We keep getting asked for a hand-lever bench dispenser for gummed paper tape, the kind you wet to seal cartons. The buyers are packing rooms with no power at the bench, and their people have one hand on the box. One pull should give one wet strip of a preset length, cut clean, with no second tool or movement. Strips from 120 to 900 mm in a single pull, set in steps of 25 mm or finer, and within 10 mm of the setting. Hand force stays under 50 N, even with the widest roll dragging at 12 N.

It has to take the tape people already buy: 25 to 80 mm wide, 0.1 to 0.2 mm thick, rolls up to 200 mm across. It stands loose on the bench, not bolted down. With lid shut and lever at rest, keep it inside 550 long, 320 wide and 300 high, and under 12 kg without tape or water so one person can move it. At least a litre of water on board, and the strips have to come out evenly wet until that's gone. Emptying the water and clearing a jam must need no tools. Nothing that touches water or wet gum may rust. People will lean on it, so allow 100 N on the lid, where the roll goes, on the water supply, and on the lever at the end of its pull.

We expect about 2,000 a year. It's a middle-priced product: it should feel solid, but we can't gold-plate it. We're an ordinary light engineering firm. We machine, weld, cut and fold sheet and assemble in house, and we have regular suppliers for castings, extrusions, plastic and rubber mouldings, springs, heat treatment, grinding, plating, painting and standard hardware.

## Design

**What one pull has to do**

A 900 mm strip against 12 N of drag takes 12 × 0.9 = 10.8 J. A ball on a 223 mm lever, feeding over about 133 degrees, travels 0.52 m, so the tape alone costs about 21 N. That leaves room under 50 N for friction and for a spring that brings the lever back and does the cutting.

The hard load is the end of the stroke. At 100 N on the ball the torque is 22.3 N m, which puts 300 N on a stop 74.5 mm from the shaft.

**A metre of tape from less than half a turn**

A feed wheel fixed to the lever would need a radius of 900 / 2.32 = 388 mm, far over the height limit. A single gear pair is no better: a ratio of 13.7 on a 17-tooth pinion of module 1.5 needs a gear about 350 mm across.

Two stages of 63 to 17 teeth give the same 13.7 on centres of 60.25 mm. The second stage returns to the main shaft, so lever, ratchet and feed wheel share one axis. The wheel is 56.5 mm across its tyre, so 7.5 degrees of lever feeds 2 inches.

Tape drag becomes 12 N × 28.25 mm × 13.73 = 4.7 N m at the main shaft. That is 99 N on the first mesh and 27 N on the second, so the drive gear is 18 mm wide and the second pair 8 mm.

**Cutting dry, on the way back**

A tear bar is cheaper, but the packer must hold the strip down and tear it, which is a second movement. Blades beyond the wetting brush would work in wet gum. I cut before the brush, as the lever returns. The price is a minimum length: the front of the pressure plate is 74 mm along the tape from the blades, so a 104 mm strip leaves 30 mm to grip.

One rocker carries the moving blade and the pinch roller. At rest a cam on the main shaft holds the blade down and the roller clear of the tape, so tape can be threaded. In the first 19 degrees of pull the cam lets go, and a spring lifts the blade and closes the pinch.

Feeding must wait for that. A pin on the pawl carrier therefore runs 270 degrees along a slot in the feed wheel before it drives, which is 270 / 13.7 = 19.7 degrees of lever. On the return the pin runs back, the pawl slips round a 36-tooth ratchet, and a wire brake holds the wheel and tape still.

The return spring has 14 coils of 2.5 mm wire and gives 1.1 to 1.7 N m. The moving edge is raked and the fixed edge is skewed 0.5 degrees, so they touch only where they cut. Both blades are stainless 420, because damp gum is close by.

**Setting the length**

Reading a scale by eye on every pull would not hold 10 mm, since one degree of lever is 6.8 mm of tape. A disc with a pointer is clamped to the lever's short arm instead, and the pointer runs into a rubber bumper. The short arm meets the bumper's other side at rest.

Friction alone would have to hold 22.3 N m / 48 mm = 465 N at the clamp. The clamp therefore sits on moulded ridges every 2.5 degrees, or 17 mm of tape. Lever and disc are glass-filled nylon.

**Keeping the brush wet**

An open tank the size of the brush well, about 122 by 69 mm, would drop some 120 mm while giving up a litre, and the brush would run dry. An upturned bottle feeds a small tank instead. Water runs until it covers the bottle's mouth, so the level stays 10 mm under the side trough's rim. A post in the trough lifts an 18 mm ball off its seat when the bottle goes in.

The bottle is 46 mm wide and lies along the left side, which keeps the machine low. A hinged plate with a sliding weight holds the tape on the bristles.

That plate hangs on a rod in the tank's ears. The rod must be free to rise when the tank comes out, so it can't hold the tank down, and a hard push on the front rim, 31 mm ahead of the shelf, would tip it. Each ear therefore ends in a tail that reaches under the bridge, which carries the fixed blade. The tails have 3.4 mm of play, as the tank must rise 3 mm to leave its pegs, so the rim can sink 2.4 mm at most. The bridge's edge is 44.5 mm behind the shelf's, so 100 N on the rim puts 100 × 31 / 44.5 = 70 N on the tails and 170 N on the shelf's front edge, which is to be tested. The right tail also keeps a push on the side trough from rolling the tank over.

**Roll well and frame**

A spindle would need cores of one size and threading at each change. The roll lies in a V-shaped basket instead. Two guides drop into rows of slots and stand 33 to 83 mm apart in steps of 10.

The side plates are 2.5 mm S355, 155 mm apart. That width holds the cam and return spring on one side of the feed wheel and the gears on the other. Four identical 10 mm rods carry the channel, rocker, top roller and idler gear. Their grooves are symmetric, so a rod cannot go in the wrong way round.

**How 2,000 a year gets made**

Moulds pay at this volume; progressive dies do not. Sheet pieces are laser cut and folded, with an inside bend radius of about one thickness and holes clear of the bends. The lid also gets two pressed ribs with sloping flanks.

Shafts and rods are turned from free-cutting bar. Most are zinc plated; the lid's rods are painted and the tank's is brass. Blades are cut, hardened and ground, with the bevel last. Lever, dial ring, tank and gears are injection moulded, with draft, even walls and ribs. Acetal runs against glass-filled nylon in both meshes, and as the glass can wear the acetal teeth, their life is to be tested. The tyre is moulded onto its wheel, and the bottle is blow moulded.

Screws, nuts, clips, sintered bushes, spring pins, the brush and the valve ball are bought.

**Building it from the left plate**

A bush, two feet, the bottle brackets, idler rod, floor, basket and rear plate go onto the left plate. The main shaft follows as a loaded unit. The return spring is wound with a spanner on the shaft's square and held by a 4 mm pin through the plate into the cam. Gears, cutter, channel, guides and lid come next. The right plate closes the frame, then bumper, disc and lever go on. The pin comes out, and tank, brush and bottle go in last.

**Check against the brief**

- Strip length: met, 104 to 1,018 mm in one pull.
- Steps: met, 17 mm.
- Within 10 mm: to be tested. Gearing and ratchet account for about 3 mm either way. Squashing the bumper by 1.3 mm adds 7 mm, which uses up the whole 10 mm, and on a very brisk pull the tape may slip and come out short. Before release the pointer's pad, which meets the bumper, has to be thickened by half the squash, for 3 + 3.5 = 6.5 mm either way, or the bumper made harder.
- Hand force: to be tested. Tape and spring need (4.7 + 1.7) / 0.223 = 29 N; with friction I estimate 40 N.
- Clean cut: to be tested, with about 20 N at the blade.
- Grip: to be tested. With 24 N of pinch, the tyre needs a friction of 0.5 to pull 12 N.
- Tape and rolls: met. Play is 1.5 mm a side at 50, 60, 70 and 80 mm, and 4 mm at 25. A 200 mm roll clears the lid by about 4 mm. The 1 mm channel and the sprung pinch roller take tape of 0.1 to 0.2 mm.
- Size: met, 462 × 279 × 260 mm.
- Mass: about 9.8 kg by estimate, to be weighed.
- Standing loose: missed. I estimate the rear feet lift at 44 N when dry and 58 N when full, so the dry margin is thin. At most settings, 100 N against the stop tips the machine unless it is held. Before release it needs suction feet, freed by hand, so that 100 N neither tips nor drags it at any setting. The model still has plain feet, because the cups, their release and their room under the machine have to be worked out. At the shortest setting the pull passes 389 mm from the front feet, and the rear ones stand 377 mm behind those, so they must hold down (100 - 44) × 389 / 377 = 58 N, most of it on the lever's side. Against dragging, at a friction of 0.6, the cups must press on the bench with 82 / 0.6 - (96 - 57) = 98 N on top of the weight. Their hold on worn and dusty benches is to be tested. Ballast can't replace them: at the shortest setting 100 N on the ball pulls 82 N ahead and 57 N up, so even at 12 kg plain feet would need a friction of 82 / (118 - 57) = 1.34.
- Water: met, about 296 cm² × 4.3 cm = 1.27 litres, at a constant level. Even wetting is to be tested.
- No tools: met. The tank lifts off its pegs and draws forward; the upper channel plate slides out to the rear once the roll and its guides are lifted out.
- Rust: met for the wetted pieces, which are plastic, rubber, bristle, brass or stainless. The zinc-plated and painted steel nearby sees splashes and is to be tested; any piece that rusts there has to become stainless or plastic.
- 100 N loads: missed on the lever at most settings, where the machine tips unless held; to be tested elsewhere. A bottle bracket sees about 108 MPa.
- Cost: not costed, so a middle price isn't shown; moulds, bought pieces and shop hours have to be priced at 2,000 a year.

Some weak spots stay open. The blades are about 55 HRC, softer than tool steel, and will need grinding sooner. The return spring leaves only about 20 N at the blade without the lever's momentum; if the widest, thickest tape needs more, the spring has to be stronger and the hand force worked out again. There is no damper, so a lever let go from a full pull hits the bumper with an estimated 0.95 kN; a 5 mm backing plate spreads that into the side. The lever can also strike a hand as it flies back. Before release it needs a damper that still leaves enough for the cut, and the nylon lever has to be worked out for fatigue under the blow that remains.

design.py (build123d, millimetres) builds the pieces and their assembly, and ends with product, the parts list, where each made piece names the folder of its shop programs. Part 1 of 3:

FILE: design.py
"""Lever dispenser for gummed tape. x runs across, y from the outlet to the rear; a pair of sizes is (y, z).

Pull: the cam frees the rocker, whose spring lifts the blade and lays the pinch roller on the tape. Meanwhile two
gear stages and a pawl run a pin along the feed wheel's curved slot. From the slot's end on the wheel feeds, until
the pointer, which is clamped to the lever, meets the bumper.
Return: the brake spring holds the wheel, the pin runs back, the pawl slips, and the cam drives the blade through
the tape. The bumper stops the lever. A bottle keeps the brush's tank full.
"""
from math import acos, asin, atan2, cos, degrees, hypot, pi, radians, sin, sqrt, tan

from build123d import *


CUT, KEEP, CENTRE = Mode.SUBTRACT, Mode.INTERSECT, (0, 0)
DRAFT, SHUT_OFF, WALL = 0.8, 4, 2.5  # mouldings; a face leans further where the mould's halves shut on each other
PLAY, GAP = 0.08, 0.3  # off shafts that run; end play
THIN, PAN, THICK, SIDE = 1, 1.5, 2, 2.5  # sheet

# Frame
LENGTH, HEIGHT, HALF, FLANGE = 405, 243.5, 77.5, 37
OUT = HALF + SIDE
SIDE_TOP = [(LENGTH, HEIGHT), (27, 223), (-6, 185)]
WINDOW = [(333, 151), (356, 151), (356, 168), (378, 168), (378, 188), (333, 188)]
FOOT_X, FOOT_Y, FOOT_D, FOOT_NECK, FOOT_H, PAD = 100, (14, LENGTH - 14), 30, 14, 24, 4
REAR_SCREWS, LABEL_AT, LABEL = [(392, 49), (392, 140)], (296, 49), (110, 63)
SHELF, FLOOR = 53.5, 17
PAN_TONGUES, TONGUE_W = [(12, SHELF - PAN / 2), (147, FLOOR), (376, FLOOR)], 3.8
PAN_LUG, TANK_PEGS, PEG_D, PEG_H = Vector(180, FLOOR + 11), [(x, y) for x in (-36, 36) for y in (-14, 10)], 5, 2.5
TANK_ROD, TANK_ROD_D, DISH_R, DISH = Vector(3, 143), 5, 21, 2
LID_ROD_D, SPIGOT, SPIGOT_LEAD, LID_EYE, LID_BACK, LID_OPEN = 8, 6.5, 1, 15, 403, 105
LID_HINGE, LID_REST = Vector(397, 165), Vector(0.2, 182)
LID_LINE = [(-5.5, 162), (-5.5, 183), (27, 220), (LID_BACK, 243), (LID_BACK, 170)]
LID_HALF, LID_RIB_X = HALF - 1, 48

# Dial and lever. Angles turn about x, from the rear over the top to the front.
AXIS = Vector(119, 129)
RING_R, RING_H, RING_WALL, LUG_R, LUGS, LUG_H, RING_TAB = 91, 26, 3, 80, range(35, 360, 90), 2, 182
TICK, TICK_FEED, LOST = 7.5, 2 * 25.4, 20  # a tick is 2 inches; feed starts after the lost angle
SCALE_R, SCALE_FROM, SCALE_TO, SCALE_W, SCALE_T, TICK_W = RING_R - 0.08, 50, 209, 17.5, 0.4, 0.6
SET_RANGE, STROKE = (-25, 110), LOST + 20 * TICK  # of the pointer, from 40 to 4 inches; of the lever at 40
LEVER_X, LEVER_R, LEVER_AT, LEVER_H, LEVER_SPLIT, BALL_R = 107, 223, 20, 20, 13, 23.5
HUB_R, HUB_STEP, HUB_BOSS, LEVER_RIBS, SHORT_ARM, FIN_AT = 20, 0.6, 3, range(45, 150, 34), 80, LEVER_AT + 5.5
TICK_ROWS = {0: FIN_AT + STROKE, SCALE_W: 90 + SET_RANGE[1]}  # edge of the scale: angle of its lowest tick
TICKS = [(last - k * TICK, edge, 3 if k % 2 else 5.5) for edge, last in TICK_ROWS.items() for k in range(19)]  # angle, edge, length
DISC_X, DISC_R, DISC_H, DISC_WEB, DISC_RIB = 86, 58.5, 17, 10, 40.5
POINTER_H, POINTER_HALF, POINTER_PAD, POINTER_STEP = 36, 8, 10, Vector(86, 21)  # its tip passes over the ring
CLAMP_R, CLAMP_AT, KNOB_X = 48, -69, LEVER_X + LEVER_SPLIT
RIDGE, RIDGE_STEP, SHOE = 0.8, TICK / 3, 5  # the clamp locks on ridges behind the disc
KNOB_R, KNOB_LOBES, KNOB_NECK, KNOB_H, KNOB_AT = 23, 6, 19, 25, 24
INSERT_D, INSERT_L = 8, 12.7  # hole for a heat-set insert M6
BUMPER_R, BUMPER_AT, BUMPER_H = 74.5, 255.5, 34
POST_D, POST_TIP, POST_STEP, POST_THREAD, POST_WASHER = 16, 10, 12, 21, 2  # the thin tip leaves more rubber where the lever strikes
BACKING_D, BACKING_T = 40, 5  # spreads the lever's blow into the side plate

# Roll well
WELL_Y, ROLL_D, TAPE_W, TAPE = 284, 200, 60, 0.2
WELL, WELL_HALF = [Vector(0, 20), Vector(86, 60), Vector(105, 118)], 72  # half of the basket
WELL_TONGUE, WELL_LUG = WELL[0] + (WELL[1] - WELL[0]) * 0.92, 9
WELL_FRONT = Plane((0, -(WELL[1] + WELL[2]).X / 2, (WELL[1] + WELL[2]).Y / 2), (1, 0, 0), (0, (WELL[1] - WELL[2]).Y, (WELL[1] - WELL[2]).X))
LEFT_LUGS = [PAN_LUG, tuple(WELL_FRONT.offset(WELL_LUG).origin + (0, WELL_Y, 0))[1:]]  # screws of the floor pan and the basket
SLOT_X = [17 + 5 * k for k in range(6)]  # roll guides for tape of 30 to 80
TOP_ROD, TOP_ROLLER_D = Vector(388, 226), 16

# Drive
MODULE, WHEEL_TEETH, PINION_TEETH, DRIVE_FACE, FACE, MESH = 1.5, 63, 17, 18, 8, 233
CENTRES, STEP_UP = MODULE * (WHEEL_TEETH + PINION_TEETH) / 2 + 0.25, WHEEL_TEETH / PINION_TEETH  # each of two stages; 0.18 of backlash
IDLER = AXIS + Vector(CENTRES, 0).rotate(Axis.Z, MESH)
NIP = round(TICK_FEED / radians(TICK) / STEP_UP**2 * 2, 1) / 2  # radius of the feed wheel's tyre
DRUM_R, DRUM_HALF, TYRE_W, TYRE_LUGS = NIP - 3, 10.5, 20, 6
SHAFT_D, JOURNAL, FLATS, SHAFT_ENDS = 14, 12, 9, (-83, 132)
SHOULDER, NUT_SEAT, LEVER_BORE = HALF - 3.2, KNOB_X - 0.2, (FLATS + 0.1, 0.8)
CAM_X, RATCHET_X, PINION_X, GEAR_X = -65, 18, 29, 53
PIN_X, PIN_D, PIN_L = (CAM_X + 2, GEAR_X + 4.5), 5, 32
RATCHET_TEETH, RATCHET_ROOT, RATCHET_TIP, PAWL_W = 36, 12.3, 14, 7  # a tooth is 5 mm of tape
PAWL_PIN, PAWL_PIN_D, PAWL_SPRING_AT = Vector(14.5, 14.5), 5, Vector(15.3, 4, 4)  # the pin lies outside the line of thrust, which draws the pawl in
CARRIER_R, CARRIER_T, CARRIER_BORE, DOG_R, DOG_D, DOG_RUN = 25, 3, 19, 13.5, 5, 270  # the carrier's pin runs free so far in the wheel's slot
ROD_D, CLIP_X, TAP_DEPTH = 10, 46, 12
BRAKE_WIRE, BRAKE_R, BRAKE_WRAP, BRAKE_TAIL, BRAKE_PRELOAD = 1, 19.5, 270, 10, 15  # it drags 18 N mm forward and 45 back
COIL_WIRE, COIL_R, COIL_PITCH, COIL_TURNS, COIL_X = 2.5, 22, 2.8, 14, -13.8  # return spring of EN 10270-1 DH wire: 1.1 to 1.7 N m, which leaves 20 N for the cut
COIL_EYE, COIL_WRAP, COIL_HOOK, COIL_TAIL, COIL_PRELOAD = (ROD_D + COIL_WIRE) / 2, 180, 4, 14, 310
COIL_LEG, COIL_AT = sqrt(CENTRES**2 - (COIL_R + COIL_EYE) ** 2), MESH + degrees(acos((COIL_R + COIL_EYE) / CENTRES))
BRAKE_EYE = (ROD_D + BRAKE_WIRE) / 2
BRAKE_LEG, BRAKE_AT = sqrt(CENTRES**2 - (BRAKE_R + BRAKE_EYE) ** 2), MESH - degrees(acos((BRAKE_R + BRAKE_EYE) / CENTRES))
LOCK_D, LOCK_R, LOCK_AT = 4.2, 21, 230  # a 4 mm pin through the left plate and the cam holds the wound spring, with the blade open

# Tape path, with y along the tape and z square to it, from the main shaft
SLOPE = 10.5
PATH = Pos(0, AXIS.X, AXIS.Y) * Rot(SLOPE, 0, 0)
BED, CHANNEL_HALF, CHANNEL_GAP, ENTRY, TOE, CHANNEL_ROD = 28, 41, 1, 30, 6, Vector(53, 17)
SLACK = 50  # at rest the tape sags onto the bed here
APRON = [(-101, BED - 0.5), (-112, BED - 3.5), (-132, BED - 1.7)]  # it dips in front of the blades, so that a curled end can't stub
SHEAR, ANVIL, ANVIL_HALF, ANVIL_BACK, ANVIL_BEVEL = -100, 2.5, 62, -78, 60
ANVIL_STUDS, BLADE_SCREWS, BLADE_SET = [(x, -86) for x in (54, -54)], [(x, 38) for x in (28, -28)], 1
BRIDGE_TOP, BRIDGE_SCREW, BRIDGE_PINS, DOWEL_D = BED - THIN - ANVIL, Vector(-72, 12), [Vector(-84, 12), Vector(-60, 12)], 4
BLADE_EDGE, BLADE_BEVEL = [Vector(-52, 26.5), Vector(44, 22)], 22
ANVIL_EDGE = Pos(BLADE_EDGE[0].X, SHEAR) * Rot(0, 0, 0.5)  # crosses the moving edge, so that they touch where they cut
PIVOT, HINGE, SWING, ROCKER_HALF, ROCKER_TOP = Vector(-38, 41), Vector(-106, 52), 7, 44, 65
PIVOT_HOLE, RAMP = 5.1, LOST - 1  # a close hole keeps the rocker square to the bridge; the cam's ramp ends before the feed starts
HOLDER_HALF, HINGE_EYE = ROCKER_HALF - THICK - 2 * GAP, 5.5
ROLLER_D, ROLLER_W, AXLE_D, HINGE_D = 20, 20, 8, 6
AXLE = PIVOT + (Vector(0, NIP + TAPE + ROLLER_D / 2) - PIVOT).rotate(Axis.Z, SWING)
FOLLOWER_X = -ROCKER_HALF - GAP - ROLLER_W
SPRING_EYE, SPRING_TAB = Vector(43, -25), Vector(69, 337, 178)  # rocker spring: (x, y) on the rocker, (x, y, z) on the right plate
SPRINGS = {  # wire, outside, active coils, free and fitted length, ends
    "rocker": (1.4, 10.5, 110, 172, 255, "hooks"),  # 24 N at the pinch roller
    "blade": (0.9, 8, 9, 28, 18, "closed"),  # 9 N between the edges
    "pawl": (0.3, 4, 6, 8, 6.5, "closed"),  # the pawl drags 6 N mm, which takes the carrier back
}

# Wetting
RIM, TROUGH, TANK_FRONT, TANK_LEAN, TANK_BACK = 121, 88, -53, 0.37, 22
TANK_HALF, BRUSH_WELL, TROUGH_X, RIM_STEP = 69, 61, -127, [(-5, RIM), (2, RIM - 10)]
EAR_TOP, EAR_RIBS, BRUSH_HALF, TUFT = 149, (-7, 8), 55, 5
EAR_TAIL = Vector(32, 130.6)  # end and top of the ears' tails; under the bridge they keep the tank from tipping, but let it rise off its pegs
DECK, DECK_RIB, WEIGHT_HALF, WEIGHT_SLIDE, THUMB_Y, THUMB_FLUTES = 138, 28, 52, 4, -24.5, 10
NUT_SLIDE, NUT_TOP, SQUARE_NUT = 12, DECK - 1.8, (7, 2.2)  # the thumb screw's nut slides in the pressure plate
BOTTLE_X, BOTTLE_W, BOTTLE_WALL = -107, 46, 1.5
FIN_X, FIN_Y, NECK_Y, NECK_D = (-22, 0, 22), -6, 28.5, 34
BOTTLE_SEATS, BRACKET_STUDS, LEVEL_SET = [(95, 140), (310, 188)], (12, 28), 2  # slots set the water level
WATER, VALVE_BALL, VALVE_SEAT, VALVE_LIFT, SQUEEZE = 101, 18, 15, 6, 0.55
BALL_Z = WATER + 3 + sqrt(VALVE_BALL**2 - VALVE_SEAT**2) / 2 + VALVE_LIFT

# Flanged bushes, E-clips to DIN 6799, and the rods that they sit on
MAIN_BUSH, ROCKER_BUSH = (JOURNAL, 18, 8), (ROD_D, 13, 10)  # bore, outside, length
CLIPS = {4: (9, 0.7, 0.75), 6: (12, 0.7, 0.75), 8: (16, 1, 1.1)}  # groove's diameter: outside, thickness, groove's width
ROD_GROOVE = CLIPS[8][2]
ROD_CLIPS = (-CLIP_X - ROD_GROOVE, CLIP_X)  # beside the rocker and the top roller
IDLER_CLIPS = (PINION_X - GAP - ROD_GROOVE, GEAR_X + DRIVE_FACE + 1 + GAP)
RODS = {  # diameter, from x, to x, clip, x of each groove's left wall
    "cross": (ROD_D - PLAY, -HALF, HALF, 8, sorted([*ROD_CLIPS, *IDLER_CLIPS, *[-x - ROD_GROOVE for x in IDLER_CLIPS]])),
    "axle": (AXLE_D - PLAY, FOLLOWER_X - 4, ROCKER_HALF + 4, 6, (FOLLOWER_X - 1, -ROLLER_W / 2 - 1, ROLLER_W / 2 + GAP, ROCKER_HALF + GAP)),
    "hinge": (HINGE_D - PLAY, -ROCKER_HALF - 4, ROCKER_HALF + 4, 4, (-ROCKER_HALF - 0.8, ROCKER_HALF + GAP)),
    "tank": (TANK_ROD_D, -OUT - 1.5, OUT + 2.5, 4, (GAP - HALF, HALF - DISH - GAP - 0.75)),
}

CLINCH_NUTS, CLINCH_BITE = {4: (5.4, 1.4, 7.9, 2), 6: (8.75, 2.2, 11, 4.1)}, 0.09  # thread: hole, shank, outside, height


def polar(r, angle):
    return Vector(r, 0).rotate(Axis.Z, angle)


def on_path(point):
    """(y, z) of a point that is given along the tape path."""
    return AXIS + Vector(point).rotate(Axis.Z, SLOPE)


def on_tape(y, above=0):
    """(y, z) of a point so far above the tape's gummed face."""
    return y, AXIS.Y + NIP / cos(radians(SLOPE)) + (y - AXIS.X) * tan(radians(SLOPE)) + above


def across(x, at=AXIS, turn=0, way=1):
    """The place of a piece whose z runs across the machine, to the right or (way -1) to the left."""
    return Location(Plane((x, *tuple(at)[:2]), (0, 1, 0), (way, 0, 0))) * Rot(0, 0, turn)


# ---------------------------------------------------------------- sketches
def outline(*points, r=0):
    """A closed outline with one corner radius, or one for each point."""
    with BuildSketch() as sketch:
        with BuildLine():
            FilletPolyline(*points, radius=r, close=True) if r else Polyline(*points, close=True)
        make_face()
    return sketch.sketch


def patch(u, v, r=0):
    """A rectangle between these limits."""
    return outline((u[0], v[0]), (u[1], v[0]), (u[1], v[1]), (u[0], v[1]), r=r)


def rounds(d, *points):
    with BuildSketch() as sketch, Locations(*points):
        Circle(d / 2)
    return sketch.sketch


def square(size, r=0):
    return patch((-size / 2, size / 2), (-size / 2, size / 2), r)


def upright_slots(reach, *points):
    """For M4 screws that are set so far up or down."""
    with BuildSketch() as sketch, Locations(*points):
        SlotCenterToCenter(2 * reach, 4.5, rotation=90)
    return sketch.sketch


def bent(t, *points):
    """The section of a sheet that is folded along this middle line; the inside radius is t."""
    with BuildSketch() as sketch:
        with BuildLine():
            FilletPolyline(*points, radius=1.5 * t)
        trace(line_width=t)
    return sketch.sketch


def arc_slot(r, start, end, width):
    with BuildSketch() as slot:
        SlotArc(Edge.make_circle(r, start_angle=start, end_angle=end), width)
    return slot.sketch


def tongue(x):
    """It runs from x through a side plate, and tapers to find its hole."""
    w, tip = TONGUE_W / 2, OUT + 0.7 - x
    return outline((0, -w), (tip - 1.5, -w), (tip, 1.2 - w), (tip, w - 1.2), (tip - 1.5, w), (0, w))


def cells(inner, outer, count=6):
    """The pockets between a hub, a rim and their ribs."""
    with BuildSketch() as sketch:
        Circle(outer)
        Circle(inner, mode=CUT)
        with PolarLocations((inner + outer) / 2, count):
            Rectangle(outer - inner + 2, 2, mode=CUT)
        fillet(sketch.vertices(), 1)
    return sketch.sketch


# ---------------------------------------------------------------- features of the open BuildPart
def along_x(view, x0, x1, mode=Mode.ADD):
    extrude(Plane.YZ.offset(x0) * view, x1 - x0, dir=(1, 0, 0), mode=mode)


def along_y(view, y0, y1, mode=Mode.ADD):
    extrude(Plane.XZ.offset(-y0) * view, y1 - y0, dir=(0, 1, 0), mode=mode)


def along_z(plan, z0, z1, mode=Mode.ADD):
    extrude(Plane.XY.offset(z0) * plan, z1 - z0, dir=(0, 0, 1), mode=mode)


def drafted(plan, z0, z1, mode=Mode.ADD, true_at=0):
    """An extrusion that narrows from z0 toward z1. It has the plan's size at this share of its length."""
    neutral = Plane((0, 0, z0 + true_at * (z1 - z0)), z_dir=(0, 0, z1 - z0))
    prisms = [Solid.extrude(Pos(0, 0, z0) * face, (0, 0, z1 - z0)) for face in plan.faces()]
    add([s.draft(s.faces().filter_by(Axis.Z, reverse=True), neutral, DRAFT) for s in prisms], mode=mode)


def turned(*points, r=0, mode=Mode.ADD):
    revolve(Plane.XZ * outline(*points, r=r), Axis.Z, mode=mode)


# ---------------------------------------------------------------- frame
def side_form(way, dished=False):
    """The folded sheet of a side plate; its inner face is x = 0."""
    x, z = way * SIDE / 2, PAD + SIDE / 2
    along_y(bent(SIDE, (x, HEIGHT + 5), (x, z), (way * FLANGE, z)), -DISH_R - 4, LENGTH)
    if dished:
        for face, r, mode in ((0, DISH_R, Mode.ADD), (SIDE, DISH_R - 0.5, CUT)):
            with Locations(across(face - DISH / 2, TANK_ROD)):
                Cone(r - 5, r, DISH, mode=mode)


def side_cuts(way, front, radius):
    """The outline and holes that both side plates share. The tank rod goes in at the slot's mouth, and can rise in its upright leg."""
    (y, z, _), w = TANK_ROD, TANK_ROD_D / 2 + 0.2
    along_x(outline((0, 0), (LENGTH, 0), *SIDE_TOP, *front, r=[0, 0, 15, 8, 8] + [radius] * len(front)), -FLANGE, FLANGE, KEEP)
    flange = [(-5, -10), (8, -10), (8, 0), (FLANGE, 0), (FLANGE, LENGTH), (-5, LENGTH)]
    along_z(outline(*[(way * x, y) for x, y in flange], r=[0, 0, 0, 14, 14, 0]), 0, HEIGHT, KEEP)
    along_z(rounds(FOOT_NECK, *[(way * (FOOT_X - HALF), y) for y in FOOT_Y]), PAD, PAD + SIDE, CUT)
    rod_slot = [(-9, z - 7), (y - 4, z - 7), (y + w, z - 8.3), (y + w, z + 13), (y - w, z + 13), (y - w, z - 1.5), (-9, z - 1.5)]
    along_x(outline(*rod_slot, r=[0, 0, 2.6, 2.6, 2.6, 1, 0]), -SIDE, SIDE, CUT)
    for d, places in (
        (MAIN_BUSH[1], [AXIS]),
        (6.6, REAR_SCREWS),
        (5.3, [TOP_ROD, IDLER, on_path(CHANNEL_ROD)]),
        (PIVOT_HOLE, [on_path(PIVOT)]),
        (DOWEL_D, map(on_path, BRIDGE_PINS)),
        (4.5, [on_path(BRIDGE_SCREW), *PAN_TONGUES, *[(WELL_Y + s * WELL_TONGUE.X, WELL_TONGUE.Y) for s in (-1, 1)]]),
    ):
        along_x(rounds(d, *places), -SIDE, SIDE, CUT)


def spring_tab(mode=Mode.ADD):  # folded in from the window, for the rocker spring
    x, y, z = SPRING_TAB - (HALF, -SIDE / 2, 0)
    along_z(bent(SIDE, (SIDE / 2, y - 8), (SIDE / 2, y), (x - 5.5, y)), z - 6, z + 6, mode)


def make_right_plate(pressed=True):
    tab = SPRING_TAB
    with BuildPart() as plate:
        side_form(1, pressed)
        side_cuts(1, [(-6, 164), (-7.5, 160), (-7.5, 130), (-4, 123), (0, 20)], 5)
        along_x(rounds(SPIGOT + GAP, LID_HINGE, LID_REST), 0, SIDE, CUT)
        along_x(rounds(4.5, *[AXIS + polar(LUG_R, a) for a in LUGS]), 0, SIDE, CUT)
        along_x(rounds(8.4, AXIS + polar(BUMPER_R, BUMPER_AT)), 0, SIDE, CUT)
        along_x(outline(*WINDOW, r=1.5), 0, SIDE, CUT)
        if pressed:
            spring_tab()
            along_y(rounds(4, (tab.X - HALF, tab.Z)), tab.Y, tab.Y + SIDE, CUT)
        else:  # the blank, with the tab still flat
            along_x(patch((tab.Y - 7, tab.Y + 14.5), (tab.Z - 6, tab.Z + 6)), 0, SIDE)
    return plate.part


def make_left_plate():  # its front edge runs straight past the rod's slot
    """All that spans the frame is fast to it before the right plate goes on."""
    with BuildPart() as plate:
        side_form(-1)
        side_cuts(-1, [(-6, 162), (-3, 162), (-3, 130), (TANK_BACK + 2, 130), (TANK_BACK + 2, TROUGH - 1), (0, TROUGH - 1)], 1)  # a notch for the tank's trough
        along_x(upright_slots(LEVEL_SET, *[(y, z + up) for y, z in BOTTLE_SEATS for up in BRACKET_STUDS]), -SIDE, 0, CUT)
        for d, places in ((5.3, [LID_HINGE, LID_REST]), (4.5, LEFT_LUGS), (LOCK_D, [AXIS + polar(LOCK_R, LOCK_AT + LOST)])):
            along_x(rounds(d, *places), -SIDE, 0, CUT)
    return plate.part


def make_foot():
    """A pad, a neck and a barb, which is pulled through the flange by its stem."""
    neck, top = FOOT_NECK / 2, PAD + SIDE
    with BuildPart() as foot:
        turned((0, 0), (FOOT_D / 2, 0), (FOOT_D / 2, PAD), (neck, PAD), (neck, top), (0, top), r=[0, 1.5, 0.5, 0, 0, 0])
        turned((0, top), (neck + 2, top), (neck + 2, top + 1.5), (2.5, top + 8), (2.3, FOOT_H), (0, FOOT_H), r=[0, 0.5, 1, 2, 1, 0])
    return foot.part

def make_rear_plate():  # its top edge stops the open lid
    x, y, lid = HALF - SIDE / 2, LENGTH - SIDE / 2, radians(LID_OPEN)
    top = LID_HINGE.Y - (LID_BACK - LID_HINGE.X - (LENGTH - LID_HINGE.X) * cos(lid)) / sin(lid)
    with BuildPart() as plate:
        along_z(bent(SIDE, (-x, LENGTH - 22), (-x, y), (x, y), (x, LENGTH - 22)), FLOOR + 3, top)
        along_x(rounds(CLINCH_NUTS[6][0], *REAR_SCREWS), -HALF, HALF, CUT)
    return plate.part

def make_floor_pan():
    """Tank shelf and floor, caught between the sides by its tongues, and screwed to the left one by a lug."""
    z, half, x, y = SHELF - PAN / 2, HALF - 0.2, PAN / 2 - HALF, PAN_LUG.X
    with BuildPart() as pan:
        along_x(bent(PAN, (2, 45), (2, z), (19, z), (88, FLOOR), (LENGTH - 23, FLOOR)), -half, half)
        along_z(patch((-48, 48), (0, 6)), FLOOR, SHELF, CUT)
        along_z(patch((-46, 46), (-22, 6), r=[5, 5, 0, 0]), SHELF - PAN, SHELF)  # ledge under the tank
        along_z(patch((-HALF, x + 4), (y - 17, y + 17)), 0, SHELF, CUT)
        along_y(bent(PAN, (x + 5, FLOOR), (x, FLOOR), (x, PAN_LUG.Y + 7)), y - 15, y + 15)
        along_x(rounds(4.5, PAN_LUG), -HALF, 0, CUT)
        with BuildSketch(*[Pos(0, y, z) * Rot(0, 0, turn) for y, z in PAN_TONGUES for turn in (0, 180)]):
            add(tongue(0))
        extrude(amount=PAN / 2, both=True)
        along_z(rounds(PEG_D + 0.5, *TANK_PEGS), SHELF - PAN, SHELF, CUT)
    return pan.part


def make_basket():
    with BuildPart() as basket:
        along_x(bent(THIN, (-WELL[1].X, WELL[1].Y), *WELL), 0, WELL_HALF)
        split(bisect_by=Plane.ZX)
        faces = [Plane((0, (a + b).X / 2, (a + b).Y / 2), (1, 0, 0), (0, (a - b).Y, (b - a).X)) for a, b in zip(WELL, WELL[1:])]
        with BuildSketch(*faces), Locations([(x, 0) for x in SLOT_X]):
            Rectangle(THIN + 0.4, 36)
        extrude(amount=THIN, both=True, mode=CUT)
        with BuildSketch(faces[0].shift_origin((WELL_HALF, WELL_TONGUE.X, WELL_TONGUE.Y))):
            add(patch((0, HALF - 0.2 - WELL_HALF), (-25, 4.5)))
            add(tongue(WELL_HALF))
        extrude(amount=THIN / 2, both=True)
        mirror(about=Plane.XZ)
        mirror(about=Plane.YZ)
        with BuildPart(mode=Mode.PRIVATE) as lug:  # screwed to the left plate
            along_y(bent(THIN, (-WELL_HALF, 0), (THIN / 2 - HALF, 0), (THIN / 2 - HALF, WELL_LUG + 7)), -15, 15)
            along_x(rounds(4.5, (0, WELL_LUG)), -HALF, 0, CUT)
        add(WELL_FRONT * lug.part)
    return basket.part


def make_roll_guide():  # four tabs stand in the basket's slots, and a nose leads the tape into the channel
    slope = WELL[1] - WELL[0]
    on_basket = lambda y: (y, WELL[0].Y + (y * slope.Y + THIN / 2 * slope.length) / slope.X)
    half, radii = [on_basket(10), on_basket(28), (28, 27), (58, 27), on_basket(58), on_basket(80), (80, 75), (95, 75)], [0, 0, 3, 3, 0, 0, 2, 3]
    top = [(95, 150), (55, 150), (30, 115), (-45, 115), (-80, 200), (-130, 186), *[(y, on_tape(WELL_Y + y, -0.1)[1]) for y in (-130, -95)]]
    with BuildPart() as guide:
        along_x(outline(*half, *top, *[(-y, z) for y, z in half[::-1]], r=radii + [12, 12, 20, 20, 12, 5, 1, 4] + radii[::-1]), -THIN / 2, THIN / 2)
    return guide.part


def lid_side(inset):
    with BuildSketch() as side:
        add(outline((LID_LINE[0][0], 150), *LID_LINE[1:-1], (LID_BACK, 150), r=[0, 4, 4, 14, 0]))
        offset(amount=-inset)
    return side.sketch


def lid_form(inset):
    """All that lies under the lid's outer (0) or inner (THIN) face. Two ribs run out on the front slope."""
    with BuildPart() as form:
        along_x(lid_side(inset), -OUT - 5, OUT + 5)
        crest = outline((-1, 187.5), (26, 222), (388, 244.5), (399, 235), (399, 187.5), r=[6, 6, 12, 6, 6]).wire().offset_2d(-inset - 0.01)
        root, w = crest.offset_2d(-3), 2.5 - 0.28 * inset
        for x in (-LID_RIB_X, LID_RIB_X):
            loft([Plane.YZ.offset(x + dx) * Face(wire) for dx, wire in ((-w - 5, root), (-w, crest), (w, crest), (w + 5, root))], ruled=True)
    return form.part


def make_lid():
    front, rear = LID_LINE[0][1], LID_LINE[-1][1]
    with BuildPart() as lid:
        add(lid_form(0))
        add(lid_form(THIN), mode=CUT)
        along_x(outline((-10, front), (0, front), (0, rear), (LENGTH, rear), (LENGTH, 250), (-10, 250)), -LID_HALF, LID_HALF, KEEP)
    return lid.part


def make_lid_cheek():  # stiffens the lid's edge, passes round the top rod and ends in the hinge's eye
    clear, (y, z, _) = ROD_D / 2 + 1.2, LID_HINGE
    with BuildPart() as cheek:
        with BuildSketch() as side:
            add(lid_side(THIN))
            add(outline((35, 250), (35, 211), TOP_ROD + (clear + 0.5, clear + 0.4), (y - LID_EYE / 2, z), (LENGTH, z), (LENGTH, 250), r=[0, 4, clear, 0, 0, 0]), mode=KEEP)
            add(rounds(LID_EYE, LID_HINGE))
            add(rounds(LID_ROD_D + 0.5, LID_HINGE), mode=CUT)
        along_x(side.sketch, -SIDE / 2, SIDE / 2)
    return cheek.part


def make_lid_rod():
    r, spigot = LID_ROD_D / 2, SPIGOT / 2
    with BuildPart() as rod:
        turned((0, -HALF), (r, -HALF), (r, HALF), (spigot, HALF), (spigot, OUT - SPIGOT_LEAD), (spigot - SPIGOT_LEAD, OUT), (0, OUT))
        tapped_end(5, 4.2, -HALF, 1)  # M5
    return rod.part


def tapped_end(d, drill, end, way):
    hole = [(0, 0), (d / 2, 0), (d / 2, TAP_DEPTH), (drill / 2, TAP_DEPTH), (drill / 2, TAP_DEPTH + 3), (0, TAP_DEPTH + 3 + 0.3 * drill)]
    turned(*[(r, end + way * z) for r, z in hole], mode=CUT)


def grooved_rod(name, tapped=False):
    d, x0, x1, clip, grooves = RODS[name]
    width = CLIPS[clip][2]
    with BuildPart() as rod:
        along_z(rounds(d, CENTRE), x0, x1)
        chamfer(rod.edges().filter_by(GeomType.CIRCLE), 0.5)
        for x in grooves:
            turned((clip / 2, x), (d, x), (d, x + width), (clip / 2, x + width), mode=CUT)
        if tapped:  # M5
            tapped_end(5, 4.2, x0, 1)
            tapped_end(5, 4.2, x1, -1)
    return rod.part


def make_cross_rod():
    """One rod for channel, rocker, top roller and idler gear. Its grooves are symmetric, so it goes in either way round."""
    return grooved_rod("cross", tapped=True)


def make_top_roller():
    with BuildPart() as roller:
        Cylinder(TOP_ROLLER_D / 2, 2 * (CLIP_X - GAP))
        chamfer(roller.edges().filter_by(GeomType.CIRCLE), 0.5)
        Hole((ROD_D + 0.2) / 2)
    return roller.part


# ---------------------------------------------------------------- dial and lever
def make_dial_ring():
    inner, lean = RING_R - RING_WALL, RING_H * tan(radians(0.6))
    with BuildPart() as ring:
        turned((inner, 0), (RING_R, 0), (RING_R - lean, RING_H), (inner + lean, RING_H), r=[0, 0, 0.6, 0.6])
        with BuildSketch():
            with PolarLocations(LUG_R + 2, len(LUGS), LUGS[0]):
                Rectangle(10, 12, align=(Align.MIN, Align.CENTER))
                SlotCenterToCenter(4, 12)
            Circle(RING_R - 1, mode=KEEP)
            with PolarLocations(RING_R + 1, 1, RING_TAB):
                RectangleRounded(6, 14, 1)
            add(rounds(4.5, *[polar(LUG_R, a) for a in LUGS]), mode=CUT)
        extrude(amount=LUG_H)
    return ring.part


def make_scale():
    """The outer row of ticks is read by the pointer, the inner by the lever's fin."""
    with BuildPart() as strip:
        revolve(Rot(0, 0, SCALE_FROM) * (Plane.XZ * patch((SCALE_R, SCALE_R + SCALE_T), (0, SCALE_W))), Axis.Z, SCALE_TO - SCALE_FROM)
        for angle, edge, length in TICKS:  # engraved right through the film, down to the black ring
            with Locations(Rot(0, 0, angle) * Pos(SCALE_R, 0, edge)):
                Box(3, TICK_W, 2 * length, mode=CUT)
    return strip.part


def make_rating_plate():
    with BuildPart() as label:
        with BuildSketch():
            RectangleRounded(*LABEL, 2)
        extrude(amount=SCALE_T)
    return label.part


def make_bumper():
    with BuildPart() as bumper:
        with BuildSketch():
            add(outline((-13.5, -16), (13.5, -16), (13.5, 22), (-6, 22), (-13.5, 4), r=[13, 13, 0, 0, 20]))
            with Locations((-BUMPER_R, 0)):
                Circle(RING_R - RING_WALL, mode=KEEP)  # lies against the ring, so it can't turn
            with Locations(Pos(-BUMPER_R, 0) * Rot(0, 0, 270 - BUMPER_AT) * Pos(0, -1)):
                Rectangle(RING_R, 20, align=Align.MIN, mode=CUT)  # the face for the short arm
        extrude(amount=BUMPER_H)
        fillet(bumper.edges().group_by(Axis.Z)[-1], 2)
        along_z(rounds(POST_D - GAP, CENTRE), 0, BUMPER_H - POST_STEP, CUT)  # stretched onto the post
        Hole(POST_TIP / 2)
    return bumper.part


def make_bumper_post():
    r, step = POST_D / 2, BUMPER_H - POST_STEP
    with BuildPart() as post:
        turned((0, 0), (r, 0), (r, step), (POST_TIP / 2, step), (POST_TIP / 2, BUMPER_H), (0, BUMPER_H))
        turned((0, 0), (3.1, 0), (3.1, -2), (4, -2), (4, 0.8 - POST_THREAD), (3.2, -POST_THREAD), (0, -POST_THREAD))  # M8
        tapped_end(6, 5, BUMPER_H, -1)  # M6
    return post.part


def make_backing_plate():
    with BuildPart() as plate:
        along_z(rounds(BACKING_D, CENTRE) - rounds(8.4, CENTRE), 0, BACKING_T)
    return plate.part


def make_lever():
    arm, clamp, mid, web = Rot(0, 0, LEVER_AT), polar(CLAMP_R, CLAMP_AT), LEVER_SPLIT, (5.5, 8.5)
    bar = arm * outline((0, -13), (LEVER_R - 15, -9), (LEVER_R - 15, 9), (0, 13))
    long_arm = bar + rounds(2 * HUB_R, CENTRE)
    short_arm = outline((-18, -7), (-1, -54), (-1, -SHORT_ARM), (12.5, -SHORT_ARM), (19, -66), (33, -45), (56, 18), (0, 0), r=[0, 10, 2, 3, 10, 20, 0, 0])
    with BuildPart() as lever:
        drafted(bar + rounds(2 * (HUB_R - HUB_STEP), CENTRE), mid, LEVER_H)
        drafted(long_arm + short_arm, mid, 0)
        extrude(arm * (Plane.XZ * outline((118, -1), (LEVER_R, -1), (LEVER_R, 4), (200, 4))), 15, both=True, mode=CUT)
        # ribbed pockets on both sides of the web
        with BuildSketch() as pockets:
            offset(short_arm, -3, kind=Kind.INTERSECTION)
            add(long_arm, mode=CUT)
            offset(long_arm, -3, kind=Kind.INTERSECTION, mode=Mode.ADD)
            add([rounds(2 * HUB_R - 0.5, CENTRE), rounds(14, clamp), rounds(2 * BALL_R + 0.5, polar(LEVER_R, LEVER_AT))], mode=CUT)
            with Locations(arm):
                Rectangle(LEVER_RIBS[-1] + LEVER_RIBS.step, WALL, align=(Align.MIN, Align.CENTER), mode=CUT)
                with Locations([(r, 0) for r in LEVER_RIBS]):
                    Rectangle(WALL, 22, mode=CUT)
            with Locations(clamp):
                Rectangle(60, WALL, rotation=LEVER_AT, mode=CUT)
        drafted(pockets.sketch, LEVER_H, web[1], CUT)
        drafted(pockets.sketch, 0, web[0], CUT)
        # hub, with a ribbed recess for the nut and a square bore
        drafted(rounds(19, CENTRE), 0, -HUB_BOSS)
        drafted(rounds(2 * HUB_R - 6, CENTRE), LEVER_H, mid, CUT)
        drafted(cells(9, HUB_R - 3.2, 8), mid, 3, CUT)
        along_z(square(*LEVER_BORE), -HUB_BOSS, mid, CUT)
        # clamp boss
        drafted(rounds(13.5, clamp), 0, DISC_X + DISC_H - LEVER_X)
        drafted(rounds(6.8, clamp), -5, mid, CUT)
        # fin
        root = outline((RING_R + 2.5, 8.3), (117, 8.3), (117, 10.5), (RING_R + 2.5, 10.9))
        loft([arm * root, arm * Pos(0, 0, -13) * patch((RING_R + 3, RING_R + 6), (8.6, 10.5))])
        # ball, cored from its flat inner side
        with BuildPart(mode=Mode.PRIVATE) as core:
            turned((0, -mid), (19.2, -mid), (18.8, BALL_R - 3.5), (0, BALL_R - 3.5), r=[0, 0, 18, 0])
        with Locations(arm * Pos(LEVER_R, 0, mid)):
            Sphere(BALL_R, -30, align=Align.NONE)
            add(core.part, mode=CUT)
    return lever.part


def clamp_slot(width):
    return arc_slot(CLAMP_R, CLAMP_AT - SET_RANGE[1], CLAMP_AT - SET_RANGE[0], width)


def ridges(low, high, mode=Mode.ADD):
    """Those that the clamp's shoe lies on between these settings."""
    count = round((high - low) / RIDGE_STEP) + 11
    with BuildPart(mode=Mode.PRIVATE) as ridge:
        along_x(outline((-RIDGE, DISC_WEB), (0, DISC_WEB - RIDGE), (RIDGE, DISC_WEB)), CLAMP_R - 8, CLAMP_R + 7.5)
    add([Rot(0, 0, CLAMP_AT - high + (k - 5) * RIDGE_STEP) * ridge.part for k in range(count)], mode=mode)


def make_setting_disc():
    back, front, rim, (y, z, _) = DISC_WEB, DISC_WEB + 3, DISC_H - 0.5, POINTER_STEP
    w, room = POINTER_HALF, POINTER_HALF - 2.2
    with BuildPart() as disc:
        along_z(rounds(2 * DISC_R - 2, CENTRE), back, front)
        turned((DISC_R - 2.1, 0), (DISC_R, 0), (DISC_R - 0.2, rim), (DISC_R - 2.2, rim), (DISC_R - 2.3, back))
        turned((DISC_RIB - 1.2, front), (DISC_RIB + 1.2, front), (DISC_RIB + 1.1, rim), (DISC_RIB - 1.1, rim))
        turned((0, -3), (9.5, -3), (9.7, back), (9.6, DISC_H + 1), (0, DISC_H + 1))  # hub, between the bush and the lever
        drafted(rounds(JOURNAL + 0.7, CENTRE), -3, DISC_H + 1, CUT)
        drafted(clamp_slot(13.5), front, DISC_H)
        ridges(*SET_RANGE)
        drafted(clamp_slot(6.8), back - RIDGE, DISC_H, CUT)
        with BuildPart():  # pointer
            drafted(outline((-w, DISC_RIB), (w, DISC_RIB), (w, y - 1), (0, RING_R + 1), (-w, y - 1), r=[0, 0, 2, 2, 2]), 0, POINTER_H)
            drafted(patch((-POINTER_PAD, 0), (DISC_R - 2.5, y - 2.5)), 0, POINTER_H - 6)  # meets the bumper
            with BuildPart(mode=CUT):
                drafted(outline((-room, 42), (room, 42), (room, y - 3.5), (0, y + 2), (-room, y - 3.5), r=1), POINTER_H, front)
                along_x(outline((y - 3, back), (95, back), (95, z + 3), (y - 2.7, z + 3)), -11, 11, CUT)
            drafted(patch((-room - 1, room), (DISC_R, y - 3), r=1), 0, back, CUT)
            along_z(rounds(2 * DISC_R - 3, CENTRE), 0, back + 1, CUT)
            along_x(outline((35, rim), (46, rim), (62, POINTER_H), (35, POINTER_H)), -11, 11, CUT)
            along_x(outline((y, 0), (95, 0), (95, z), (y + 0.8, z)), -11, 11, CUT)  # the step leans, as the mould shuts along its edges
    return disc.part


def make_clamp_shoe():  # under the bolt's head
    with BuildPart() as shoe:
        profile = Plane.XZ * patch((CLAMP_R - 7.5, CLAMP_R + 7), (DISC_WEB - SHOE, DISC_WEB - 0.2))
        revolve(Rot(0, 0, CLAMP_AT - 4.5 * RIDGE_STEP) * profile, Axis.Z, 9 * RIDGE_STEP)
        ridges(0, 0, CUT)
        along_z(Rot(0, 0, CLAMP_AT) * Pos(CLAMP_R, 0) * square(6.7), 0, DISC_WEB, CUT)
    return shoe.part


def make_star_knob():
    def star(tip, root):
        return outline(*[polar(root if k % 2 else tip, 180 / KNOB_LOBES * k) for k in range(2 * KNOB_LOBES)], r=[tip / 4.5, tip / 3] * KNOB_LOBES)

    roof = KNOB_H - 3
    with BuildPart() as knob:
        drafted(star(KNOB_R + 5, KNOB_R - 6), KNOB_NECK, KNOB_H)
        fillet(knob.edges().group_by(Axis.Z)[-1], 1.5)
        turned((9.5, KNOB_H), (10, KNOB_H - 0.6), (11, KNOB_H - 0.6), (11.5, KNOB_H), mode=CUT)
        drafted(star(KNOB_R + 1, KNOB_R - 8.5), KNOB_NECK, roof, CUT)
        turned((9.5, 0), (11, 0), (11.2, roof), (9.3, roof))
        turned((INSERT_D / 2, 0), (6.9, 0), (7.1, roof), (INSERT_D / 2 - 0.2, roof))  # boss for the insert
    return knob.part


# ---------------------------------------------------------------- drive
def make_main_shaft():
    r, j, seat, (left, right) = (SHAFT_D - PLAY) / 2, (JOURNAL - PLAY) / 2, NUT_SEAT, SHAFT_ENDS
    with BuildPart() as shaft:
        turned((0, left), (j - 0.5, left), (j, left + 0.5), (j, -SHOULDER), (r, -SHOULDER), (r, SHOULDER), (j, SHOULDER), (j, seat), (0, seat))
        turned((0, seat), (3.1, seat), (3.1, seat + 1.5), (4, seat + 1.5), (4, right - 0.8), (3.2, right), (0, right))  # M8
        along_z(square(SHAFT_D) - square(FLATS), LEVER_X - HUB_BOSS, right, CUT)
        along_x(rounds(PIN_D, *[(0, x) for x in PIN_X]), -r, r, CUT)
    return shaft.part


def gear(teeth):
    """Involute teeth of 20 degrees, one along the line of centres. Gears in mesh are drafted opposite ways, and true at mid-face."""
    pitch = MODULE * teeth / 2
    base, root, tip = pitch * cos(radians(20)), pitch - 1.4 * MODULE, pitch + MODULE
    involute = lambda r: tan(acos(min(base / r, 1))) - acos(min(base / r, 1))
    flank = lambda r, s: polar(r, s * degrees(pi / 2 / teeth + involute(pitch) - involute(r)))
    with BuildSketch() as tooth:
        with BuildLine():
            for s in (-1, 1):
                ThreePointArc(*[flank(r, s) for r in (max(base, root), pitch, tip)])
            Line(flank(tip, -1), flank(tip, 1))
            Polyline(flank(max(base, root), -1), flank(root - 0.5, -1), flank(root - 0.5, 1), flank(max(base, root), 1))
        make_face()
    with BuildSketch() as wheel:
        Circle(root + 0.02)
        with PolarLocations(0, teeth, MESH):
            add(tooth.sketch)
    return wheel.sketch


def gear_wheel(hub, face):
    pockets = cells(hub, MODULE * (WHEEL_TEETH - 6) / 2)
    drafted(gear(WHEEL_TEETH), face, 0, true_at=0.5)
    drafted(pockets, 0, (face - WALL) / 2, CUT)
    drafted(pockets, face, (face + WALL) / 2, CUT)


def pin_seat(web, mouth):
    """A slotted boss that takes a cross pin of the main shaft."""
    long, wide = PIN_L / 2 + 0.5, PIN_D / 2 + 0.25
    drafted(patch((-long - 3, long + 3), (-wide - 3, wide + 3), r=2), web, mouth)
    drafted(patch((-long, long), (-wide, wide)), mouth, web, CUT)


def make_drive_gear():
    with BuildPart() as wheel:
        gear_wheel(10.5, DRIVE_FACE)
        drafted(rounds(20, CENTRE), DRIVE_FACE, SHOULDER - GEAR_X)
        pin_seat((DRIVE_FACE - WALL) / 2, 0)
        Hole(SHAFT_D / 2)
    return wheel.part


def make_idler_gear():
    neck = GEAR_X - PINION_X
    with BuildPart() as idler:
        gear_wheel(16, FACE)
        drafted(rounds(31, CENTRE), FACE, neck - 1)
        drafted(cells(7.5, 13), 0, neck - 3.5, CUT)
        drafted(gear(PINION_TEETH), neck - 1, neck + DRIVE_FACE + 1, true_at=0.5)
        Hole(ROD_D / 2)
    return idler.part


def make_feed_pinion():
    """Ratchet and pinion in one, free on the main shaft. The flange between them keeps the pawl on its pin."""
    flange, step = PAWL_W + 0.5, 360 / RATCHET_TEETH
    with BuildPart() as pinion:
        along_z(outline(*[polar(r, k * step) for k in range(RATCHET_TEETH) for r in (RATCHET_TIP, RATCHET_ROOT)]), GAP, flange)
        along_z(rounds(2 * CARRIER_R, CENTRE), flange, flange + WALL)
        drafted(gear(PINION_TEETH), flange + WALL, flange + WALL + FACE, true_at=0.5)
        drafted(rounds(20, CENTRE), flange + WALL + FACE, GEAR_X - RATCHET_X - GAP)
        drafted(rounds(17.5, CENTRE), GAP, flange - 1, CUT)
        Hole(SHAFT_D / 2)
    return pinion.part


def drum(mode=Mode.ADD):
    """The feed wheel's rim, with the lugs that key its tyre."""
    turned((0, -DRUM_HALF), (DRUM_R - 0.15, -DRUM_HALF), (DRUM_R, 0), (DRUM_R - 0.15, DRUM_HALF), (0, DRUM_HALF), mode=mode)
    add([place * Box(2, 4, 3, mode=Mode.PRIVATE) for place in PolarLocations(DRUM_R, TYRE_LUGS)], mode=mode)

def make_feed_wheel():
    """It runs free on the main shaft. The brake spring grips its boss, and the carrier turns on its hub."""
    boss, width = RATCHET_X - CARRIER_T - GAP, DOG_D + 0.5
    lash = degrees((width - DOG_D) / 2 / DOG_R)
    with BuildPart() as wheel:
        drum()
        along_z(rounds(2 * BRAKE_R - BRAKE_WIRE, CENTRE), DRUM_HALF, boss)
        along_z(rounds(CARRIER_BORE - 0.2, CENTRE), boss, RATCHET_X)
        drafted(cells(10, DRUM_R - 2.8), -DRUM_HALF, DRUM_HALF - WALL, CUT)
        drafted(arc_slot(DOG_R, lash, DOG_RUN - lash, width), boss, DRUM_HALF, CUT)
        drafted(arc_slot(DOG_R, DOG_RUN + 33, 360 - 33, width), boss, DRUM_HALF, CUT)  # cores the rest of the boss
        Hole(SHAFT_D / 2)
    return wheel.part

def make_tyre():
    with BuildPart() as tyre:
        Cylinder(NIP, TYRE_W)
        fillet(tyre.edges().filter_by(GeomType.CIRCLE), 0.5)
        drum(CUT)  # moulded onto the wheel, so it runs at this size
    return tyre.part


def make_pawl_carrier():
    """z = 0 is the face with the pawl's pin and the seat of its spring. On the back, a pin drives the wheel and a skirt keeps the brake spring."""
    x, y, _ = PAWL_SPRING_AT + (SPRINGS["pawl"][4], 0)
    seat = outline((-1.5, -3.7), (2, -3.7), (1.3, 3.7), (-1.5, 3.7), (-1.5, 2.2), (0, 2.2), (0, -2.2), (-1.5, -2.2))
    with BuildPart() as carrier:
        along_z(rounds(2 * CARRIER_R, CENTRE) - rounds(CARRIER_BORE, CENTRE), -CARRIER_T, 0)
        along_z(rounds(DOG_D, (DOG_R, 0)), DRUM_HALF + GAP - RATCHET_X, -CARRIER_T)
        add(make_sleeve(2 * BRAKE_R - 0.2, 2 * BRAKE_R + 4, DRUM_HALF + BRAKE_WIRE + 2 * GAP - RATCHET_X, -CARRIER_T))
        along_z(rounds(PAWL_PIN_D, PAWL_PIN), 0, PAWL_W)
        drafted(Pos(x, y) * seat, 0, PAWL_W)
    return carrier.part


def make_pawl():
    x, y, _ = PAWL_SPRING_AT
    beak = [(RATCHET_TIP + 0.3, 2.6), (RATCHET_ROOT + 0.05, 0.1), (x + 1.2, 0.1)]
    spring_seat = [(x + 1.2, y - 2.2), (x, y - 2.2), (x, y + 2.2), (x + 1.2, y + 2.2)]
    with BuildPart() as pawl:
        with BuildSketch():
            add(outline(*beak, *spring_seat, (x + 1.2, PAWL_PIN.Y), (x - 3, PAWL_PIN.Y)))
            add(rounds(PAWL_PIN_D + 4.5, PAWL_PIN))
            add(rounds(PAWL_PIN_D + 0.2, PAWL_PIN), mode=CUT)
        extrude(amount=PAWL_W)
    return pawl.part


def make_brake_spring():
    """A wire clip round the wheel's boss, with a hook over the idler's rod. It tightens when the wheel is dragged back."""
    with BuildPart() as spring:
        with BuildLine() as path:
            leg = Line((BRAKE_R, 0), (BRAKE_R, BRAKE_LEG))
            hook = JernArc(leg @ 1, leg % 1, BRAKE_EYE, -180)
            tail = Line(hook @ 1, hook @ 1 - (0, BRAKE_TAIL))
            JernArc(leg @ 0, -(leg % 0), BRAKE_R, -BRAKE_WRAP)
        with BuildSketch(tail ^ 1):
            Circle(BRAKE_WIRE / 2)
        sweep(path=path.wire())
    return spring.part


def cam_profile(inset):
    """The ramp swings the rocker evenly, then falls clear of its roller."""
    track = Edge.make_three_point_arc(*[(PIVOT + (AXLE - PIVOT).rotate(Axis.Z, -k * SWING)).rotate(Axis.Z, SLOPE - k * RAMP) for k in (0, 0.5, 1)])
    with BuildSketch() as profile:
        add(rounds(2 * (track.radius - inset) - ROLLER_D, track.arc_center))
        Circle(AXLE.length - ROLLER_D / 2 + 1 - inset, mode=KEEP)
        Circle(NIP - 1.2 - inset)
    return profile.sketch


def make_cam():
    """Its sleeve is the return spring's arbor."""
    back, end = -SHOULDER - CAM_X, -DRUM_HALF - GAP - CAM_X
    hook = Vector(COIL_R, COIL_HOOK).rotate(Axis.Z, COIL_AT)
    with BuildPart() as cam:
        along_z(cam_profile(0), 0, FACE)
        drafted(rounds(2 * COIL_R - 6, CENTRE), FACE, end)
        drafted(cells(9, COIL_R - 5.6), end, FACE, CUT)
        drafted(cam_profile(3), 0, FACE - 3, CUT)
        drafted(rounds(20, CENTRE), FACE - 3, back)
        pin_seat(FACE - 3, back)
        for d, at in ((COIL_WIRE + GAP, hook), (LOCK_D, polar(LOCK_R, LOCK_AT))):  # for the spring's tail and the locking pin
            drafted(rounds(8.5, at), FACE - 3, FACE - COIL_TAIL)
            along_z(rounds(d, at), back, FACE, CUT)
        Hole(SHAFT_D / 2)
    return cam.part


def make_return_spring():
    """A torsion spring: an eye on the idler's rod, a leg, the coils, and a hook in the cam."""
    with BuildPart() as spring:
        with BuildLine() as path:
            leg = Line((COIL_R, 0), (COIL_R, COIL_LEG))
            eye = JernArc(leg @ 1, leg % 1, COIL_EYE, -COIL_WRAP)
            coils = [Helix(COIL_PITCH, COIL_PITCH, COIL_R, (0, 0, k * COIL_PITCH), lefthand=True) for k in range(COIL_TURNS)]
            end, way = coils[-1] @ 1, coils[-1] % 1
            hook = TangentArc(end, end + Vector(0, way.Y, 1 - way.Z) * COIL_HOOK, tangent=way)
            Line(hook @ 1, hook @ 1 + (0, 0, COIL_TAIL))
        with BuildSketch(eye ^ 1):
            Circle(COIL_WIRE / 2)
        sweep(path=path.wire())
    return spring.part


def coil_spring(name):
    wire, outside, _, _, fitted, _ = SPRINGS[name]
    return make_sleeve(outside - 2 * wire, outside, 0, fitted)


def make_rocker_spring():
    return coil_spring("rocker")


def make_blade_spring():
    return coil_spring("blade")


def make_pawl_spring():
    return coil_spring("pawl")


# ---------------------------------------------------------------- channel and cutter
def make_bridge():
    """Two dowels a side set it square to the rocker."""
    x, z = HALF - THICK / 2, BRIDGE_TOP - THICK / 2
    with BuildPart() as bridge:
        along_y(bent(THICK, (-x, 5), (-x, z), (x, z), (x, 5)), SHEAR + 6, SHEAR + 52)
        along_x(rounds(CLINCH_NUTS[4][0], BRIDGE_SCREW) + rounds(DOWEL_D, *BRIDGE_PINS), -HALF, HALF, CUT)
        along_z(rounds(4, *ANVIL_STUDS), 0, BED, CUT)
    return bridge.part


def make_fixed_blade(bevel=True):
    top, relief = BRIDGE_TOP + ANVIL, ANVIL / tan(radians(ANVIL_BEVEL)) if bevel else 0
    with BuildPart() as blade:
        along_z(patch((-ANVIL_HALF, ANVIL_HALF), (SHEAR - 1, ANVIL_BACK)), BRIDGE_TOP, top)
        extrude(ANVIL_EDGE * (Plane.YZ * outline((relief, BRIDGE_TOP), (0, top), (-3, top), (-3, BRIDGE_TOP))), 2 * ANVIL_HALF, both=True, mode=CUT)
        along_z(rounds(4.2, *ANVIL_STUDS), 0, BED, CUT)
    return blade.part


def roller_window(half):
    along_z(patch((-TYRE_W / 2 - 2, TYRE_W / 2 + 2), (-half, half), r=2), BED - 2, BED + 3, CUT)


def make_lower_channel():
    """Clamped on the fixed blade, and hung on the rod at the rear. Its apron passes round the moving blade and carries the tape to the brush."""
    x, z, w, flat, (y, _) = CHANNEL_HALF - THIN / 2, BED - THIN / 2, CHANNEL_HALF, CHANNEL_HALF - 2 * THIN, APRON[-1]
    side = [(flat, 62.5), (flat, 35), (w, 33), (w, ANVIL_BACK + TOE), (ANVIL_HALF, ANVIL_BACK + TOE), (ANVIL_HALF, y + 0.5)]
    with BuildPart() as plate:
        along_x(bent(THIN, (62.5, z), *APRON), -ANVIL_HALF, ANVIL_HALF)
        along_z(outline(*side, *[(-x, y) for x, y in side[::-1]]), 0, BED, KEEP)
        along_z(patch((BLADE_EDGE[0].X - 3, 3 - BLADE_EDGE[0].X), (SHEAR - 7, SHEAR + 3)), 0, BED, CUT)
        along_y(bent(THIN, (-x, 8), (-x, z), (x, z), (x, 8)) - square(2 * flat), 38, 61)
        along_x(rounds(ROD_D + 0.2, CHANNEL_ROD), -w, w, CUT)
        along_z(rounds(4.5, *ANVIL_STUDS), 0, BED, CUT)
        roller_window(12)
    return plate.part


def make_upper_channel():
    """By its lip it is drawn out to the rear. Its toes lie under the lower channel's wings and its hooks round the rod, so the taut tape can't lift it."""
    x, z, (y, rod, _), r = CHANNEL_HALF + 0.5 + THIN / 2, BED + CHANNEL_GAP + THIN / 2, CHANNEL_ROD, (ROD_D - PLAY) / 2
    lip, front, under, end = Vector(ENTRY, z), ANVIL_BACK + TOE + 1, BED - THIN - 0.2, ENTRY - 8
    toe = [(front, z + 1), (front, under), (front - TOE, under - 0.4), (front - TOE, BRIDGE_TOP), (8, BRIDGE_TOP), (16, rod + r)]
    hook = [(y + r, rod + r), (y + r, rod - r - GAP), (y - 4, rod - r - GAP), (y - 4, rod - r - 5), (y + r + 5, rod - r - 5), (y + r + 5, under)]
    with BuildPart() as plate:
        along_y(bent(THIN, (-x, 0), (-x, z), (x, z), (x, 0)), ANVIL_BACK, y + ROD_D)
        along_x(outline(*toe, *hook, (end, under), (end, z + 1), r=[0, 0, 0.8, 0.8, 0, 0, 4, 4, 2, 2, 6, 3, 0, 0]), -OUT, OUT, KEEP)
        along_x(bent(THIN, (SHEAR + 3, z), lip, lip + polar(14, 45)), 2.5 - x, x - 2.5)
        roller_window(8)
    return plate.part
